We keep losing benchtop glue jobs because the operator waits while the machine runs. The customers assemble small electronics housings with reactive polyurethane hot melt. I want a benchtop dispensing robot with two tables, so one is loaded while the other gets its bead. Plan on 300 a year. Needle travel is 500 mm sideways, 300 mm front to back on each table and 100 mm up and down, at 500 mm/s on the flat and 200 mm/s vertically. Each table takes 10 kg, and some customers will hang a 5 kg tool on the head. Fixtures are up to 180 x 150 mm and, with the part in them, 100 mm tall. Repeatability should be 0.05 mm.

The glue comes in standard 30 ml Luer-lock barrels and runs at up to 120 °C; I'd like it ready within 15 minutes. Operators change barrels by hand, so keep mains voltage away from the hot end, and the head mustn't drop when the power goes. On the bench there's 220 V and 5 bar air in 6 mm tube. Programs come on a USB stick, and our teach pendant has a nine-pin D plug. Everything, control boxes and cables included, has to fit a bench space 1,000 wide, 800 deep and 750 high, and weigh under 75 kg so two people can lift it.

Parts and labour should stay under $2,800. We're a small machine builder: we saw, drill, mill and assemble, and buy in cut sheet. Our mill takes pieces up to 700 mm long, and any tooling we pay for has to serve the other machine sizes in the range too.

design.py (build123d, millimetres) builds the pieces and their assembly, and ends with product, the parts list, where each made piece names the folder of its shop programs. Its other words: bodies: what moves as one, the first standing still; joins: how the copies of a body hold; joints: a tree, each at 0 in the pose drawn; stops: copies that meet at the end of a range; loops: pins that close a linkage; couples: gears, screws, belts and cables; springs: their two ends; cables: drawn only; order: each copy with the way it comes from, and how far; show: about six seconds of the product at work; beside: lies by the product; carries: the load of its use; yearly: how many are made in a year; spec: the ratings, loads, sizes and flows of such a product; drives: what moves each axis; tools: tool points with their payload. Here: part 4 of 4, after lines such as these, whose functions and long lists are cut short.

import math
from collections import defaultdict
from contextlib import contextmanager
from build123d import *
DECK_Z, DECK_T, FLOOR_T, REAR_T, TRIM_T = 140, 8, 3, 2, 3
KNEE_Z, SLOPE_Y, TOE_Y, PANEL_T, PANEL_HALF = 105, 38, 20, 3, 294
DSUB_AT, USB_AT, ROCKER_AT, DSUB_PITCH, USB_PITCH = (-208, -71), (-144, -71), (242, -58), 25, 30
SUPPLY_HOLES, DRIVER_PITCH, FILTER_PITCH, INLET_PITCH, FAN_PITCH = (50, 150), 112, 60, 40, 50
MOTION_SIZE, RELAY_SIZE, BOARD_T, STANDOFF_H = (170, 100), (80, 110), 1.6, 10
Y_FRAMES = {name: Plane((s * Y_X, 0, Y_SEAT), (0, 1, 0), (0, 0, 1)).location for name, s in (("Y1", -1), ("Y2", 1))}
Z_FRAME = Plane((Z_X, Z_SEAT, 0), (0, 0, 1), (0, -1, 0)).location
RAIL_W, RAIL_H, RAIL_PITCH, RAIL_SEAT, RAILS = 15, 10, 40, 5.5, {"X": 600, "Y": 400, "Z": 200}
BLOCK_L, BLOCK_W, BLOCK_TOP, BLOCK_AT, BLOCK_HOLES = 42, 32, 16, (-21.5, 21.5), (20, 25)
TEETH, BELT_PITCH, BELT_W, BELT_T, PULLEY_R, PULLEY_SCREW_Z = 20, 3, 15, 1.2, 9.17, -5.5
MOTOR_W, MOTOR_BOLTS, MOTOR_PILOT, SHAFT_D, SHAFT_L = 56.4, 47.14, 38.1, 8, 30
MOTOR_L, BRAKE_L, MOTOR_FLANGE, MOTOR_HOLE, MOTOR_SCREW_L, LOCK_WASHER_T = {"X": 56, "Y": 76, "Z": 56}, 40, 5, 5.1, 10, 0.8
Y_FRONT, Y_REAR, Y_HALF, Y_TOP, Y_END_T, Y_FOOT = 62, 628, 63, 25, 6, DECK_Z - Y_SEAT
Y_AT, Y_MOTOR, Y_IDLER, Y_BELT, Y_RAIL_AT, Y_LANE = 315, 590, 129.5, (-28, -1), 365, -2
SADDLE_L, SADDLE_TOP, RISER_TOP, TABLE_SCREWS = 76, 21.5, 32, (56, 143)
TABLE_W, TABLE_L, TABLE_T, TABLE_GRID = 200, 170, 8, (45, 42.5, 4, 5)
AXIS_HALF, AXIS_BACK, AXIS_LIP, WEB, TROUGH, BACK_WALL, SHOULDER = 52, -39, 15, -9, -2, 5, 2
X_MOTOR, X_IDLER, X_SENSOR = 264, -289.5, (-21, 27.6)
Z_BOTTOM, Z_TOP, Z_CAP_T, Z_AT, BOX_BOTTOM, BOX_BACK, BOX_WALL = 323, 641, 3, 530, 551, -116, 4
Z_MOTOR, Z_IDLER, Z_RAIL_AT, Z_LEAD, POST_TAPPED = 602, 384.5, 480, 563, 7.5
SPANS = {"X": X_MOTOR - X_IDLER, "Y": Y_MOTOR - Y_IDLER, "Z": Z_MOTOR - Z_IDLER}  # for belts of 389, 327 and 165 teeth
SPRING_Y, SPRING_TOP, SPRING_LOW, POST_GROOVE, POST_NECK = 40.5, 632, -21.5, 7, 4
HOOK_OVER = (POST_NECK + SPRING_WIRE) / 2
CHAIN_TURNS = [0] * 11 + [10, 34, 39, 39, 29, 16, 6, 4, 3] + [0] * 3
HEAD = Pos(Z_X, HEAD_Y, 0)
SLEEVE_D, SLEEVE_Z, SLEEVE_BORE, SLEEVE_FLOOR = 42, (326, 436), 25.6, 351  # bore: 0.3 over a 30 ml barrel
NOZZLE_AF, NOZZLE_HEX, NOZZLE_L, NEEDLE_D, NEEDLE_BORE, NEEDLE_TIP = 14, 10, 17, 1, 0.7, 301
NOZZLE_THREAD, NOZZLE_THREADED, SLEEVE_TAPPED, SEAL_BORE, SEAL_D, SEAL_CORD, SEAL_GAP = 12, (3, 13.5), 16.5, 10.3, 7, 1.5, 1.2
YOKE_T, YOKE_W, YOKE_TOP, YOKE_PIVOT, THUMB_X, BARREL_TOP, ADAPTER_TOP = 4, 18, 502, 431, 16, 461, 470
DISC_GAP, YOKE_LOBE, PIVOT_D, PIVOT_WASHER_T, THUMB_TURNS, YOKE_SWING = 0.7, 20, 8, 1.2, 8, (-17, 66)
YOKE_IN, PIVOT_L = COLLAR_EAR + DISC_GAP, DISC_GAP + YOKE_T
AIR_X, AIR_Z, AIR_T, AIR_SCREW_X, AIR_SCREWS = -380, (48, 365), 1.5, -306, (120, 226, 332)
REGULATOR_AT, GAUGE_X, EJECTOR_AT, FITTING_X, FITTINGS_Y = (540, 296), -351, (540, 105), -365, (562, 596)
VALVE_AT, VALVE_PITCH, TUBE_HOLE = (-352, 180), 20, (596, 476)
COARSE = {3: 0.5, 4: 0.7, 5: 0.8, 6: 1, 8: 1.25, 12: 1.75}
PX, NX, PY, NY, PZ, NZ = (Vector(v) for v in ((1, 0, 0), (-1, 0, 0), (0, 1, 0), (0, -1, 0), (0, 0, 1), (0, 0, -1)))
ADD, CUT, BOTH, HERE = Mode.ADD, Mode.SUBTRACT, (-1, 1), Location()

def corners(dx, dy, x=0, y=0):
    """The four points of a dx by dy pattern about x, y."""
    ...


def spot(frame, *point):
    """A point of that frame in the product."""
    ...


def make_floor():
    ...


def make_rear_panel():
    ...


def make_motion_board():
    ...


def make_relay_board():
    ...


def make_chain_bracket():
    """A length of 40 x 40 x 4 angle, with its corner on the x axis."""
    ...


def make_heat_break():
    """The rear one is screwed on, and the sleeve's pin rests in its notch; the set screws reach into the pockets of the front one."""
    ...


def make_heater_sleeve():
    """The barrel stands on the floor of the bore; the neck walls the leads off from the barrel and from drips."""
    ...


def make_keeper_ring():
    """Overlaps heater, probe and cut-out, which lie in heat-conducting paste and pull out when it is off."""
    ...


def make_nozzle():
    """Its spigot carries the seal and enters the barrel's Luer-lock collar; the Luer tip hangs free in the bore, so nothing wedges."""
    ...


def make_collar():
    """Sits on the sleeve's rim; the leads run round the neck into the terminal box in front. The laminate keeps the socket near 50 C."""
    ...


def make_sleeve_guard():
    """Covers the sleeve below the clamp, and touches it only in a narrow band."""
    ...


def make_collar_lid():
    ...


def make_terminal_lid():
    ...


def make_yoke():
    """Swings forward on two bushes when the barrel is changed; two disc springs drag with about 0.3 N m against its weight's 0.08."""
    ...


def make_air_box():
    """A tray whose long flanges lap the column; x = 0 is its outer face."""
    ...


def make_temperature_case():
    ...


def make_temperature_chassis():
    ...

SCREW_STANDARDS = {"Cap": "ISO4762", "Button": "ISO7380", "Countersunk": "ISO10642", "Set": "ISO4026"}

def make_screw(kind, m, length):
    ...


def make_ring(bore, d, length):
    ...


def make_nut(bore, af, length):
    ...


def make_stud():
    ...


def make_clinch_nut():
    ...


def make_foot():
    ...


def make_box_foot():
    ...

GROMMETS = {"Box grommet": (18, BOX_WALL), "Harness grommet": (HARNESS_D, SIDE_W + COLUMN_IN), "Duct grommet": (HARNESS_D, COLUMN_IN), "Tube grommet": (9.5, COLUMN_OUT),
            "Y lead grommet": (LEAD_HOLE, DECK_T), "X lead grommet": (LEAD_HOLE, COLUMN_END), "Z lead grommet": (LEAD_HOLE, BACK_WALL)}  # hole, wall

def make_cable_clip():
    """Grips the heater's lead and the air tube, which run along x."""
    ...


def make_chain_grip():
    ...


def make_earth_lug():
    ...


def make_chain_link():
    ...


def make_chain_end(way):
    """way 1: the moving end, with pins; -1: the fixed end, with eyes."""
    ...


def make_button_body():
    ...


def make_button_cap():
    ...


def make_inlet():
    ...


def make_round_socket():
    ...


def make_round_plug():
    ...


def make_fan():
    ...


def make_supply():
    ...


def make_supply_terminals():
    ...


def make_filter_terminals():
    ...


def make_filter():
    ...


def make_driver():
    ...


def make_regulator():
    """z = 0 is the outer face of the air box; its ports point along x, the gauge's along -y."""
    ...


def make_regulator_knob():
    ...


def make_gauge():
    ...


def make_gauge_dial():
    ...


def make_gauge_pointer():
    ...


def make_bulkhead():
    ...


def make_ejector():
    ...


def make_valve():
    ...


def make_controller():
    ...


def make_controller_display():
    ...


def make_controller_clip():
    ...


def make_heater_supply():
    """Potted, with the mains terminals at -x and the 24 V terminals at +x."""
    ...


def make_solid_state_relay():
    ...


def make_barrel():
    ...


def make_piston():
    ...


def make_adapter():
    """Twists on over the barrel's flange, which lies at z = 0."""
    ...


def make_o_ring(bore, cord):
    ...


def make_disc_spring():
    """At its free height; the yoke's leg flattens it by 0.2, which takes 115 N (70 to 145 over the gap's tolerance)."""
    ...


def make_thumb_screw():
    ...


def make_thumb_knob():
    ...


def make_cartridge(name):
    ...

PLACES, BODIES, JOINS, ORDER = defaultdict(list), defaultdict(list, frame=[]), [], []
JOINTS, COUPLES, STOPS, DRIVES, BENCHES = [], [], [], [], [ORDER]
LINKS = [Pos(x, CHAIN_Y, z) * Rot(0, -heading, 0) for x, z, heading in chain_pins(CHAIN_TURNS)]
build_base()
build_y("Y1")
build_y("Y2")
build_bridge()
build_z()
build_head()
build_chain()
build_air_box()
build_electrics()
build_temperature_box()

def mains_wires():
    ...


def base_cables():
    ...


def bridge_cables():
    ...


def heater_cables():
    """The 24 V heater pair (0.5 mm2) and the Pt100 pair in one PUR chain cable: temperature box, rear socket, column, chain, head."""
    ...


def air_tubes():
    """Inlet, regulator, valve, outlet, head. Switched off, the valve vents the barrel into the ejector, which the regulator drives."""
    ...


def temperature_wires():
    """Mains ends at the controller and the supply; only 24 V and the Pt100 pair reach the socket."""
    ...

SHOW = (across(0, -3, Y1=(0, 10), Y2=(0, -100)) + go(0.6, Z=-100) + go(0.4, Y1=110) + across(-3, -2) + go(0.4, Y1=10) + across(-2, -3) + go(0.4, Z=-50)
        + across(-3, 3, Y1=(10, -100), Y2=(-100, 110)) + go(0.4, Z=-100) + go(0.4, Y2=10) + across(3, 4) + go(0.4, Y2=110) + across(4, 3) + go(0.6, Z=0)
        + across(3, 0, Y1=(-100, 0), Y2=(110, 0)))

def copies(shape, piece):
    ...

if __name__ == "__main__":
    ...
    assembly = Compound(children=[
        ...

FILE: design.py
        *copies(make_heat_break(), "Heat break"),  # Heat break
        *copies(make_heater_sleeve(), "Heater sleeve"),  # Heater sleeve
        *copies(make_cartridge("Cartridge heater"), "Cartridge heater"),  # Cartridge heater
        *copies(make_cartridge("Probe"), "Probe"),  # Probe
        *copies(make_cartridge("Thermal cut-out"), "Thermal cut-out"),  # Thermal cut-out
        *copies(make_keeper_ring(), "Keeper ring"),  # Keeper ring
        *copies(make_sleeve_guard(), "Sleeve guard"),  # Sleeve guard
        *copies(make_collar(), "Collar"),  # Collar
        *copies(make_round_socket(), "Round socket"),  # Round socket
        *copies(make_terminal_lid(), "Terminal lid"),  # Terminal lid
        *copies(make_collar_lid(), "Collar lid"),  # Collar lid
        *copies(make_nozzle(), "Nozzle"),  # Nozzle
        *copies(make_ring(NEEDLE_BORE, NEEDLE_D, 12), "Needle"),  # Needle
        *copies(make_barrel(), "Barrel"),  # Barrel
        *copies(make_piston(), "Piston"),  # Piston
        *copies(make_adapter(), "Air adapter"),  # Air adapter
        *copies(make_o_ring(19, 2), "O-ring"),  # O-ring
        *copies(make_o_ring(SEAL_D, SEAL_CORD), "Nozzle seal"),  # Nozzle seal
        *copies(make_yoke(), "Yoke"),  # Yoke
        *copies(make_ring(5.1, PIVOT_D, PIVOT_L), "Pivot bush"),  # Pivot bush
        *copies(make_disc_spring(), "Disc spring"),  # Disc spring
        *copies(make_ring(5.3, 15, PIVOT_WASHER_T), "Washer M5"),  # Washer M5
        *copies(make_thumb_screw(), "Thumb screw"),  # Thumb screw
        *copies(make_thumb_knob(), "Thumb knob"),  # Thumb knob
        *copies(make_round_plug(), "Round plug"),  # Round plug
        *copies(make_chain_bracket(), "Chain bracket"),  # Chain bracket
        *copies(make_chain_end(-1), "Chain fixed end"),  # Chain fixed end
        *copies(make_chain_grip(), "Chain grip"),  # Chain grip
        *copies(make_chain_link(), "Chain link"),  # Chain link
        *copies(make_chain_end(1), "Chain moving end"),  # Chain moving end
        *copies(make_cable_clip(), "Cable clip"),  # Cable clip
        *copies(make_air_box(), "Air box"),  # Air box
        *copies(make_bulkhead(), "Bulkhead fitting"),  # Bulkhead fitting
        *copies(make_nut(12, 15, 3), "Panel nut M12"),  # Panel nut M12
        *copies(make_regulator(), "Regulator"),  # Regulator
        *copies(make_regulator_knob(), "Regulator knob"),  # Regulator knob
        *copies(make_ring(30, 40, 6), "Regulator nut"),  # Regulator nut
        *copies(make_gauge(), "Gauge"),  # Gauge
        *copies(make_gauge_dial(), "Gauge dial"),  # Gauge dial
        *copies(make_gauge_pointer(), "Gauge pointer"),  # Gauge pointer
        *copies(make_ejector(), "Ejector"),  # Ejector
        *copies(make_nut(10, 13, 4), "Panel nut M10"),  # Panel nut M10
        *copies(make_valve(), "Solenoid valve"),  # Solenoid valve
        *copies(make_ring(4.3, 9, 0.8), "Washer M4"),  # Washer M4
        *copies(make_floor(), "Floor"),  # Floor
        *copies(make_ring(3, 4.2, STANDOFF_H), "Standoff"),  # Standoff
        *copies(make_stud(), "Earth stud"),  # Earth stud
        *copies(make_earth_lug(), "Earth lug"),  # Earth lug
        *copies(make_ring(4.3, 8, 0.8), "Toothed washer"),  # Toothed washer
        *copies(make_nut(4, 7, 3.2), "Nut M4"),  # Nut M4
        *copies(make_supply(), "Power supply"),  # Power supply
        *copies(make_supply_terminals(), "Supply terminals"),  # Supply terminals
        *copies(make_filter(), "Mains filter"),  # Mains filter
        *copies(make_filter_terminals(), "Filter terminals"),  # Filter terminals
        *copies(make_driver(), "Stepper driver"),  # Stepper driver
        *copies(make_motion_board(), "Motion board"),  # Motion board
        *copies(make_relay_board(), "Relay board"),  # Relay board
        *copies(make_foot(), "Foot"),  # Foot
        *copies(make_rear_panel(), "Rear panel"),  # Rear panel
        *copies(make_inlet(), "Mains inlet"),  # Mains inlet
        *copies(make_nut(3, 5.5, 2.4), "Nut M3"),  # Nut M3
        *copies(make_fan(), "Fan"),  # Fan
        *copies(make_temperature_chassis(), "Temperature chassis"),  # Temperature chassis
        *copies(make_clinch_nut(), "Clinch nut"),  # Clinch nut
        *copies(make_button_body(), "Heat switch body"),  # Heat switch body
        *copies(make_button_cap(), "Heat switch button"),  # Heat switch button
        *copies(make_inlet(), "Box inlet"),  # Box inlet
        *copies(make_controller(), "Controller"),  # Controller
        *copies(make_controller_display(), "Controller display"),  # Controller display
        *copies(make_controller_clip(), "Controller clip"),  # Controller clip
        *copies(make_heater_supply(), "Heater supply"),  # Heater supply
        *copies(make_solid_state_relay(), "Solid-state relay"),  # Solid-state relay
        *copies(make_temperature_case(), "Temperature case"),  # Temperature case
        *copies(make_box_foot(), "Box foot"),  # Box foot
        *copies(make_screw("Button", 3, 6), "Button screw M3x6"),  # Button screw M3x6
        *copies(make_screw("Button", 3, 8), "Button screw M3x8"),  # Button screw M3x8
        *copies(make_screw("Button", 4, 10), "Button screw M4x10"),  # Button screw M4x10
        *copies(make_screw("Button", 4, 20), "Button screw M4x20"),  # Button screw M4x20
        *copies(make_screw("Button", 4, 35), "Button screw M4x35"),  # Button screw M4x35
        *copies(make_screw("Button", 4, 6), "Button screw M4x6"),  # Button screw M4x6
        *copies(make_screw("Button", 4, 8), "Button screw M4x8"),  # Button screw M4x8
        *copies(make_screw("Button", 5, 10), "Button screw M5x10"),  # Button screw M5x10
        *copies(make_screw("Cap", 3, 10), "Cap screw M3x10"),  # Cap screw M3x10
        *copies(make_screw("Cap", 3, 20), "Cap screw M3x20"),  # Cap screw M3x20
        *copies(make_screw("Cap", 3, 6), "Cap screw M3x6"),  # Cap screw M3x6
        *copies(make_screw("Cap", 3, 8), "Cap screw M3x8"),  # Cap screw M3x8
        *copies(make_screw("Cap", 4, 12), "Cap screw M4x12"),  # Cap screw M4x12
        *copies(make_screw("Cap", 5, 12), "Cap screw M5x12"),  # Cap screw M5x12
        *copies(make_screw("Cap", 5, 14), "Cap screw M5x14"),  # Cap screw M5x14
        *copies(make_screw("Cap", 5, 20), "Cap screw M5x20"),  # Cap screw M5x20
        *copies(make_screw("Cap", 5, 25), "Cap screw M5x25"),  # Cap screw M5x25
        *copies(make_screw("Cap", 5, 40), "Cap screw M5x40"),  # Cap screw M5x40
        *copies(make_screw("Cap", 6, 20), "Cap screw M6x20"),  # Cap screw M6x20
        *copies(make_screw("Cap", 8, 25), "Cap screw M8x25"),  # Cap screw M8x25
        *copies(make_screw("Countersunk", 3, 10), "Countersunk screw M3x10"),  # Countersunk screw M3x10
        *copies(make_screw("Countersunk", 3, 12), "Countersunk screw M3x12"),  # Countersunk screw M3x12
        *copies(make_screw("Countersunk", 4, 16), "Countersunk screw M4x16"),  # Countersunk screw M4x16
        *copies(make_screw("Countersunk", 5, 16), "Countersunk screw M5x16"),  # Countersunk screw M5x16
        *copies(make_screw("Set", 4, 5), "Set screw M4x5"),  # Set screw M4x5
        *copies(make_screw("Set", 5, 8), "Set screw M5x8"),  # Set screw M5x8
    ])


# ---------------------------------------------------------------- product
def made(material, finish, *names, **more):
    return {name: {"folder": name.lower().replace(" ", "_"), "material": material, "finish": finish, **more} for name in names}


def bought(name, material, finish, grams, *threads, **more):
    return {"bought": name, "material": material, "finish": finish, "grams": grams, **({"threads": list(threads)} if threads else {}), **more}


def thread(male, d, start, way, length, pitch=None):
    return {"male": male, "d": d, "pitch": pitch or COARSE[d], "from": list(start), "to": list(Vector(start) + way * length)}


SILVER, BLUE, BLACK = "aluminium", "#1f46a8 paint", "black plastic"
EXTRUDED, PLATE, SHEET, STEEL = "aluminium 6063-T6", "aluminium 6061-T6", "aluminium 5052-H32", "steel DC01"
GUIDE, CHAIN, BUTTON = "MGN15 linear guide, rail with MGN15C blocks, grease ports plugged", "cable chain 18 x 26, pitch 27, with end brackets and strain reliefs", "16 mm square push button 24 V 3 A"
SHAFT = f"shaft {SHAFT_D} x {SHAFT_L} for a radial load of 150 N at 20 mm"
MOTORS = {"X": (f"NEMA 23 stepper motor 57 x 56, {SHAFT}, 1.2 N m, 24 V 2.8 A", 540), "Y": (f"NEMA 23 stepper motor 57 x 76, {SHAFT}, 2 N m, 24 V 3 A", 900),
          "Z": (f"NEMA 23 stepper motor 57 x 56, {SHAFT}, 1.2 N m, 24 V 2.8 A, with 2 N m power-off brake", 1000)}
STOP, ROCKER, DSUB = "emergency stop button 22 mm, two closed contacts, 24 V 5 A", "KCD4 two-pole rocker switch 250 V 16 A", "DE-9 socket"
KEYPAD, HEAT_SWITCH = "self-adhesive membrane keypad with three-digit display, 5 V", "16 mm square latching switch 250 V 3 A"
REGULATOR, GAUGE, PID = "air regulator G1/8, 0.05 to 0.7 MPa, with 6 mm fittings", "pressure gauge 36 mm, 1 MPa, G1/8", "PID temperature controller 48 x 48, 220 V 3 W"
FILTER, SUPPLY = "mains filter 250 V 6 A", "enclosed power supply LRS-350-24, 220 V to 24 V 350 W"
BARREL, THUMB = "30 ml high-temperature glue barrel with Luer lock and piston", "star-knob thumb screw M3 x 46"
BLACK_SCREWS = ("Cap screw M5x25", "Set screw M5x8")

PIECES = {
    **made(EXTRUDED, SILVER, "Left side", "Right side", "Front panel", "Y body", "Y cover", "Saddle", "X cover", "Rear duct", "Z cover", "Motor box", "Chain bracket"),
    **made(EXTRUDED, SILVER, "Beam", threads=[thread(False, 5, (X_IDLER, 0, TROUGH), NZ, TROUGH - WEB)]),
    **made(EXTRUDED, SILVER, "Z body", threads=[thread(False, 5, (Z_IDLER, 0, TROUGH), NZ, TROUGH - WEB), thread(False, 4, (SPRING_TOP, SPRING_Y, SHOULDER), NZ, POST_TAPPED)]),
    **made(EXTRUDED, BLUE, "Left column", "Right column"),
    **made("mild steel S235", "zinc steel", "Cross member", "Motor mount"),
    **made(PLATE, SILVER, "Belt anchor", "Stop block", "Z stop block", "Tool plate"),
    **made(PLATE, SILVER, "Deck", threads=[thread(False, 5, spot(frame, Y_IDLER, Y_BELT[0], Y_FOOT), NZ, DECK_T) for frame in Y_FRAMES.values()]),
    **made(PLATE, SILVER, "Carriage", threads=[thread(False, 4, (SPRING_LOW, SPRING_Y, BLOCK_TOP), PZ, 8)]),
    **made(PLATE, SILVER, "Heater sleeve", threads=[thread(False, NOZZLE_THREAD, (0, 0, 0), PZ, SLEEVE_TAPPED)]),
    **made(PLATE, BLUE, "Y end plate", "Beam end cap"),
    **made(PLATE, "#16297c anodised", "Table"),
    **made(PLATE, "black anodised", "Head clamp"),
    **made("phenolic laminate", BLACK, "Collar", "Sleeve guard"),
    **made(SHEET, BLUE, "Left trim", "Right trim", "Column cap", "Z top cap", "Z bottom cap"),
    **made(SHEET, SILVER, "Belt jaw", "Motor box floor", "Collar lid", "Terminal lid"),
    **made(STEEL, "zinc steel", "Floor", "Home flag"),
    **made(STEEL, "light grey paint", "Rear panel"),
    **made("structural steel S355", "blackened steel", "Yoke"),
    **made("stainless steel 304", "stainless steel", "Keeper ring"),
    **made(STEEL, "white paint", "Air box"),
    **made(STEEL, "#2a55b0 paint", "Temperature case", "Temperature chassis"),
    **made("alloy steel 42CrMo4", "blackened steel", "Idler pin", threads=[thread(True, 5, (0, 0, -1.6), NZ, 5.4)]),  # bar bought hardened and tempered; 290 MPa with Y stalled
    **made("stainless steel 303", "stainless steel", "Spring post", threads=[thread(True, 4, (0, 0, -1.5), NZ, 5.5)]),
    **made("brass C360", "brass", "Nozzle", threads=[thread(True, NOZZLE_THREAD, (0, 0, NOZZLE_THREADED[0]), PZ, NOZZLE_THREADED[1] - NOZZLE_THREADED[0])]),
    **made("phenolic laminate", "#8a6a3c plastic", "Heat break"),  # PEEK at the maker's
    **made("spring steel", "steel", "Z spring"),
    **made("FR4", "green plastic", "Motion board", "Relay board"),
    **{name: {"bought": f"{SCREW_STANDARDS[name.split()[0]]} {name.split()[2]}", "finish": "blackened steel" if name in BLACK_SCREWS else "stainless steel"}
       for name in PLACES if " screw M" in name},
    **{name: {"bought": size} for name, size in {"Dowel": "ISO2338 4x12", "Standoff": "STANDOFF M3x10", "Earth stud": "STUD M4x12", "Nut M4": "ISO4032 M4", "Washer M4": "ISO7089 M4",
                                                 "Nut M3": "ISO4032 M3", "Clinch nut": "CLINCH M4", "Column dowel": "ISO2338 6x16",
                                                 "Sleeve pin": "ISO2338 3x8", "Bearing inner ring": "BEARING 685", "Bearing outer ring": "BEARING 685"}.items()},
    "O-ring": {"bought": "ORING 19x2", "material": "rubber FKM"},
    "Nozzle seal": {"bought": f"ORING {SEAL_D}x{SEAL_CORD}", "material": "rubber FKM"},
    "Washer M5": bought("wide washer DIN 9021 5.3 x 15 x 1.2", "steel", "blackened steel", 1.5),
    "Disc spring": bought("disc spring DIN 2093 C 16 x 8.2 x 0.4", "spring steel", "blackened steel", 0.5, flexible=True),
    "Motor screw": bought("socket cap screw M4 x 10 with captive lock washer", "steel", "zinc steel", 1.9, thread(True, 4, (0, 0, 0), NZ, MOTOR_SCREW_L - LOCK_WASHER_T)),
    **{f"{axis} rail": bought(GUIDE, "steel", "steel", round(1.06 * length)) for axis, length in RAILS.items()},
    "Guide block": bought(GUIDE, "steel", "steel", 59, *(thread(False, 3, (x, y, BLOCK_TOP), NZ, 4.5) for x, y in corners(*BLOCK_HOLES))),
    **{f"{axis} motor": bought(name, "steel", "black paint", grams) for axis, (name, grams) in MOTORS.items()},
    **{f"{axis} motor rotor": bought(name, "steel", "steel", 220) for axis, (name, _) in MOTORS.items()},
    **{f"{axis} belt": bought(f"endless timing belt HTD {2 * SPANS[axis] + TEETH * BELT_PITCH:g}-3M x 15", "rubber", "black rubber", grams)
       for axis, grams in (("X", 48), ("Y", 41), ("Z", 21))},
    "Pulley": bought("timing pulley HTD 3M, 20 teeth, bore 8", "aluminium", SILVER, 14, *(thread(False, 4, way * 4 + PZ * PULLEY_SCREW_Z, way, 5) for way in (PX, PY))),
    "Idler": bought("toothed idler HTD 3M, 20 teeth, bored for 685 bearings", "aluminium", SILVER, 8),
    "Idler spacer": bought("spacer tube 5.1 x 6.5 x 4.5", "steel", "steel", 0.5),
    "Circlip": bought("circlip DIN 471 5 x 0.6", "spring steel", "blackened steel", 0.1, flexible=True),
    "Buffer": bought("urethane rubber buffer 10 x 10, 90 Shore A, with M3 stud", "rubber", "black rubber", 2, thread(True, 3, (0, 0, 0), NZ, 6)),
    "Home sensor": bought("slotted optical sensor 5 V with JST GH header", "plastic", BLACK, 3),
    "Chain link": bought(CHAIN, "PA6", BLACK, 9),
    "Chain fixed end": bought(CHAIN, "PA6", BLACK, 14),
    "Chain moving end": bought(CHAIN, "PA6", BLACK, 14),
    "Chain grip": bought(CHAIN, "rubber", "black rubber", 1),
    "Cable clip": bought("twin cable clamp for 6 to 6.5 mm", "PA6", BLACK, 1),
    **{name: bought(f"rubber grommet for a {d} mm hole in a {wall} mm wall", "rubber", "black rubber", round(0.004 * d * (wall + 4), 1)) for name, (d, wall) in GROMMETS.items()},
    "Foot": bought("rubber foot 34 x 15 with M8 stud", "rubber", "black rubber", 32, thread(True, 8, (0, 0, 0), PZ, 12)),
    "Box foot": bought("rubber foot 22 x 10 with steel washer", "rubber", "black rubber", 4),
    "Button body": bought(BUTTON, "plastic", BLACK, 9, thread(True, 16, (0, 0, 0), NZ, 14, 1)),
    **{f"{colour} button": bought(BUTTON, "plastic", f"{tone} plastic", 1) for colour, tone in (("Green", "#1fae6a"), ("Blue", "#3b96e6"), ("Red", "#e0424a"), ("Yellow", "#eec22e"))},
    "Button nut": bought("ring nut M16 x 1", "plastic", BLACK, 1, thread(False, 16, (0, 0, 0), PZ, 5, 1)),
    "Stop body": bought(STOP, "plastic", BLACK, 35, thread(True, 22, (0, 0, 0), NZ, 14, 1)),
    "Stop mushroom": bought(STOP, "plastic", "#d8323c plastic", 8),
    "Stop nut": bought("ring nut M22 x 1", "plastic", BLACK, 2, thread(False, 22, (0, 0, 0), PZ, 5, 1)),
    "Rocker body": bought(ROCKER, "PA6", BLACK, 14),
    "Rocker": bought(ROCKER, "plastic", "#b81e1e plastic", 3),
    "Pendant socket": bought(DSUB, "steel", "steel", 7),
    "Pendant socket insert": bought(DSUB, "plastic", "#2468b8 plastic", 1),
    "USB socket": bought("panel USB A socket", "plastic", "dark grey plastic", 10, *(thread(False, 3, (s * USB_PITCH / 2, 0, -PANEL_T), NZ, 7) for s in BOTH)),
    "Keypad": bought(KEYPAD, "PET", "#8a8fa6 plastic", 8),
    "Keypad display": bought(KEYPAD, "plastic", "#3a1018 plastic", 9),
    "Mains inlet": bought("IEC C14 mains inlet 250 V with slow 4 A fuse", "plastic", BLACK, 22),
    "Box inlet": bought("IEC C14 mains inlet 250 V with slow 2 A fuse", "plastic", BLACK, 22),
    "Toothed washer": bought("toothed lock washer DIN 6798 A 4.3", "steel", "steel", 0.2),
    "Pivot bush": bought("spacer tube 5.1 x 8 x 4.7", "steel", "steel", 1.1),
    "Mains filter": bought(FILTER, "steel", "steel", 140),
    "Filter terminals": bought(FILTER, "PA6", BLACK, 10),
    "Supply terminals": bought(SUPPLY, "PA6", BLACK, 25),
    "Power supply": bought(SUPPLY, "aluminium", SILVER, 735, *(thread(False, 4, (x, y, 0), PZ, 6) for x, y in corners(*SUPPLY_HOLES))),
    "Stepper driver": bought("stepper driver DM542, 24 V 4.2 A", "aluminium", "black paint", 280),
    "Fan": bought("fan 60 x 25, 24 V 2 W", "plastic", BLACK, 60),
    "Earth lug": bought("crimp ring terminal M4", "copper", "steel", 1),
    "Round socket": bought("GX12 four-pole socket, 24 V 5 A", "brass", "chrome", 7, thread(True, 12, (0, 0, 0), NZ, 9, 1), thread(True, 11, (0, 0, 2), PZ, 7, 1)),
    "Round plug": bought("GX12 four-pole plug for 5 mm cable, 24 V 5 A", "brass", "chrome", 12, thread(False, 11, (0, 0, 2), PZ, 7.6, 1)),
    "Panel nut M12": bought("panel nut M12 x 1", "brass", "chrome", 2, thread(False, 12, (0, 0, 0), PZ, 3, 1)),
    "Panel nut M10": bought("panel nut M10 x 1", "brass", "chrome", 2, thread(False, 10, (0, 0, 0), PZ, 4, 1)),
    "Bulkhead fitting": bought("push-in bulkhead union for 6 mm tube", "brass", "chrome", 22, thread(True, 12, (0, 0, 0), NZ, 9, 1)),
    "Regulator": bought(REGULATOR, "aluminium", "black paint", 190, thread(True, 30, (0, 0, 0), PZ, 10, 1.5), thread(False, 9.7, (0, -20, AIR_X - GAUGE_X), PY, 9, 0.907)),
    "Regulator knob": bought(REGULATOR, "plastic", BLACK, 12),
    "Regulator nut": bought("ring nut M30 x 1.5", "plastic", BLACK, 4, thread(False, 30, (0, 0, 0), PZ, 6, 1.5)),
    "Gauge": bought(GAUGE, "steel", "chrome", 50, thread(True, 9.7, (0, 0, -9), NZ, 8, 0.907)),
    "Gauge dial": bought(GAUGE, "aluminium", "white paint", 2),
    "Gauge pointer": bought(GAUGE, "aluminium", "black paint", 0.2),
    "Ejector": bought("suck-back ejector with needle valve, 6 mm tube", "brass", "steel", 70, thread(True, 10, (0, 0, 0), PZ, 7, 1)),
    "Solenoid valve": bought("3/2 solenoid valve 24 V 3 W, 6 mm tube", "aluminium", "dark grey paint", 140, *(thread(False, 3, (0, 0, s * VALVE_PITCH / 2), NY, 8) for s in BOTH)),
    "Controller": bought(PID, "plastic", BLACK, 115),
    "Controller display": bought(PID, "plastic", "#14161c plastic", 5),
    "Controller clip": bought("panel clip for a 48 x 48 controller", "plastic", "white plastic", 6),
    "Heat switch body": bought(HEAT_SWITCH, "plastic", BLACK, 9, thread(True, 16, (0, 0, 0), NZ, 14, 1)),
    "Heat switch button": bought(HEAT_SWITCH, "plastic", "#f03038 plastic", 1),
    "Heater supply": bought("potted SELV power supply IRM-90-24ST, 220 V to 24 V 90 W", "plastic", BLACK, 220),
    "Solid-state relay": bought("DC solid-state relay 24 V 10 A", "plastic", "light grey plastic", 100),
    "Cartridge heater": bought("cartridge heater 5 x 40, 24 V 80 W", "stainless steel", "stainless steel", 5),
    "Probe": bought("Pt100 probe 4 x 30", "stainless steel", "stainless steel", 2),
    "Thermal cut-out": bought("thermal fuse 167 C, 24 V DC 5 A (10 A on mains), pellet type, one lead folded back, in its insulating sleeve", "steel", "steel", 1),
    "Barrel": bought(BARREL, "PPSU", "#d8dde2 plastic", 14),
    "Piston": bought(BARREL, "PTFE", "white plastic", 3),
    "Air adapter": bought("twist-lock air adapter for 30 ml barrels", "PA6-GF30", "#1c8a55 plastic", 16),
    "Needle": bought("stainless needle tube 1 x 0.7 x 12", "stainless steel", "stainless steel", 0.03),
    "Thumb screw": bought(THUMB, "steel", "steel", 3, thread(True, 3, (0, 0, 0), PZ, 46)),
    "Thumb knob": bought(THUMB, "bakelite", BLACK, 2),
}

product = {
    "name": "Twin-table hot-melt dispensing robot",
    "yearly": 300,
    "pieces": PIECES,
    "bodies": dict(BODIES),
    "joins": JOINS,  # pins, set screws and the screws of the four axes also get thread locker, which isn't listed
    "joints": JOINTS,
    "stops": STOPS,
    "couples": COUPLES,
    "loops": [{"between": [f"link {len(CHAIN_TURNS)}", "Z unit"], "at": LINKS[-1].position, "axis": PY}],
    "springs": [{"copy": "Z spring-1", "from": ["Z unit", spot(Z_FRAME, SPRING_TOP + HOOK_OVER, SPRING_Y, SHOULDER + POST_GROOVE)],
                 "to": ["head", spot(Z_FRAME, Z_AT + SPRING_LOW - HOOK_OVER, SPRING_Y, SHOULDER + POST_GROOVE)]}],  # 5.5 to 18.5 N: it balances the bare head two thirds of the way down
    "drives": DRIVES,
    "tools": [{"on": "Nozzle-1", "at": spot(HEAD, 0, 0, NEEDLE_TIP), "payload_kg": 5},
              *({"on": f"Table-{k}", "at": spot(frame, Y_AT, 0, RISER_TOP + TABLE_T), "payload_kg": 10} for k, frame in enumerate(Y_FRAMES.values(), 1))],
    "carries": [{"on": ["Table-1"], "newtons": 100}, {"on": ["Table-2"], "newtons": 100}, {"on": ["Tool plate-1"], "newtons": 50}],
    # Rails; a cable of 2 mm or more to a sensor, motor, brake or plug has several cores
    #   220 V, 4 A: fused inlet, two-pole rocker, filter, supply; earth from the inlet to the floor's stud, and on to the supply and the rear panel.
    #   24 V, 14.6 A, from the supply: motion board with the fan (0.4 A) and relay board (8.5 A at most).
    #   24 V latched, 0.4 A: a 0.75 A fuse, the stop button's first contact and the self-holding relay K2; it feeds brake, valve and the coils of K1 and K3.
    #   The stop cuts the brake's current at once, before K1 drops, and nothing comes back until the reset button is pressed.
    #   24 V switched, 8 A, from the 16 A relay K1, which closes once K2 has charged the drivers through 10 ohms: four drivers (2 A each).
    #   5 V, 1 A and 3.3 V, made on the motion board: the drivers' optocouplers, sensors, keypad, USB stick, logic.
    #   220 V, 0.9 A, inside the temperature box only: its own inlet with a 2 A fuse, switch, controller, heater supply; earth to chassis and case.
    #   24 V SELV, 3.75 A, from the heater supply, which limits a short: solid-state relay, K3's contact (5 A) on the relay board, thermal cut-out (5 A), heater (3.3 A). No mains reaches bridge or head.
    # Loads and inputs
    #   Y1, Y2 motors (3 A): their DM542 drivers (4.2 A), four-core 0.75 mm2 cables under the deck.
    #   X motor (2.8 A): its driver, by the left column and the duct. Z motor (2.8 A): the same way, then the chain.
    #   Z brake (0.2 A) and valve (0.13 A): Q4 and Q3 of the relay board, two cores each, by the left column.
    #   Step, direction and enable: the motion board's four drive plugs. Home sensors: its four home plugs, X by the right column, Z by the chain.
    #   Five buttons, keypad, pendant socket, USB socket, fan: their plugs on the motion board. No encoders.
    #   Stop button: one contact to the relay board; the other to the motion board, where it shuts off the step buffer and tells the controller.
    #   Heater and Pt100: one four-core lead from the temperature box, by the rear socket, the left column and the chain; at the socket the heater's plus core goes by K3.
    "cables": [*mains_wires(), *base_cables(), *bridge_cables(), *heater_cables(), *air_tubes(), *temperature_wires()],
    "order": ORDER,
    "show": SHOW,
    "beside": ["Temperature chassis-1"],
    "spec": {"grams": 67000, "volts": 220, "watts": 450, "hot": {"Cartridge heater-1": 135},
             "flows": [{"of": "air", "bar": 5, "in": spot(HEAD, 0, 0, BARREL_TOP + 29), "out": spot(HEAD, 0, 0, BARREL_TOP - 20), "bore": 2.5},
                       {"of": "glue", "bar": 5, "in": spot(HEAD, 0, 0, SLEEVE_FLOOR + 20), "out": spot(HEAD, 0, 0, NEEDLE_TIP + 0.5), "bore": NEEDLE_BORE}]},  # 0.08 ml/s at 3 Pa s
}
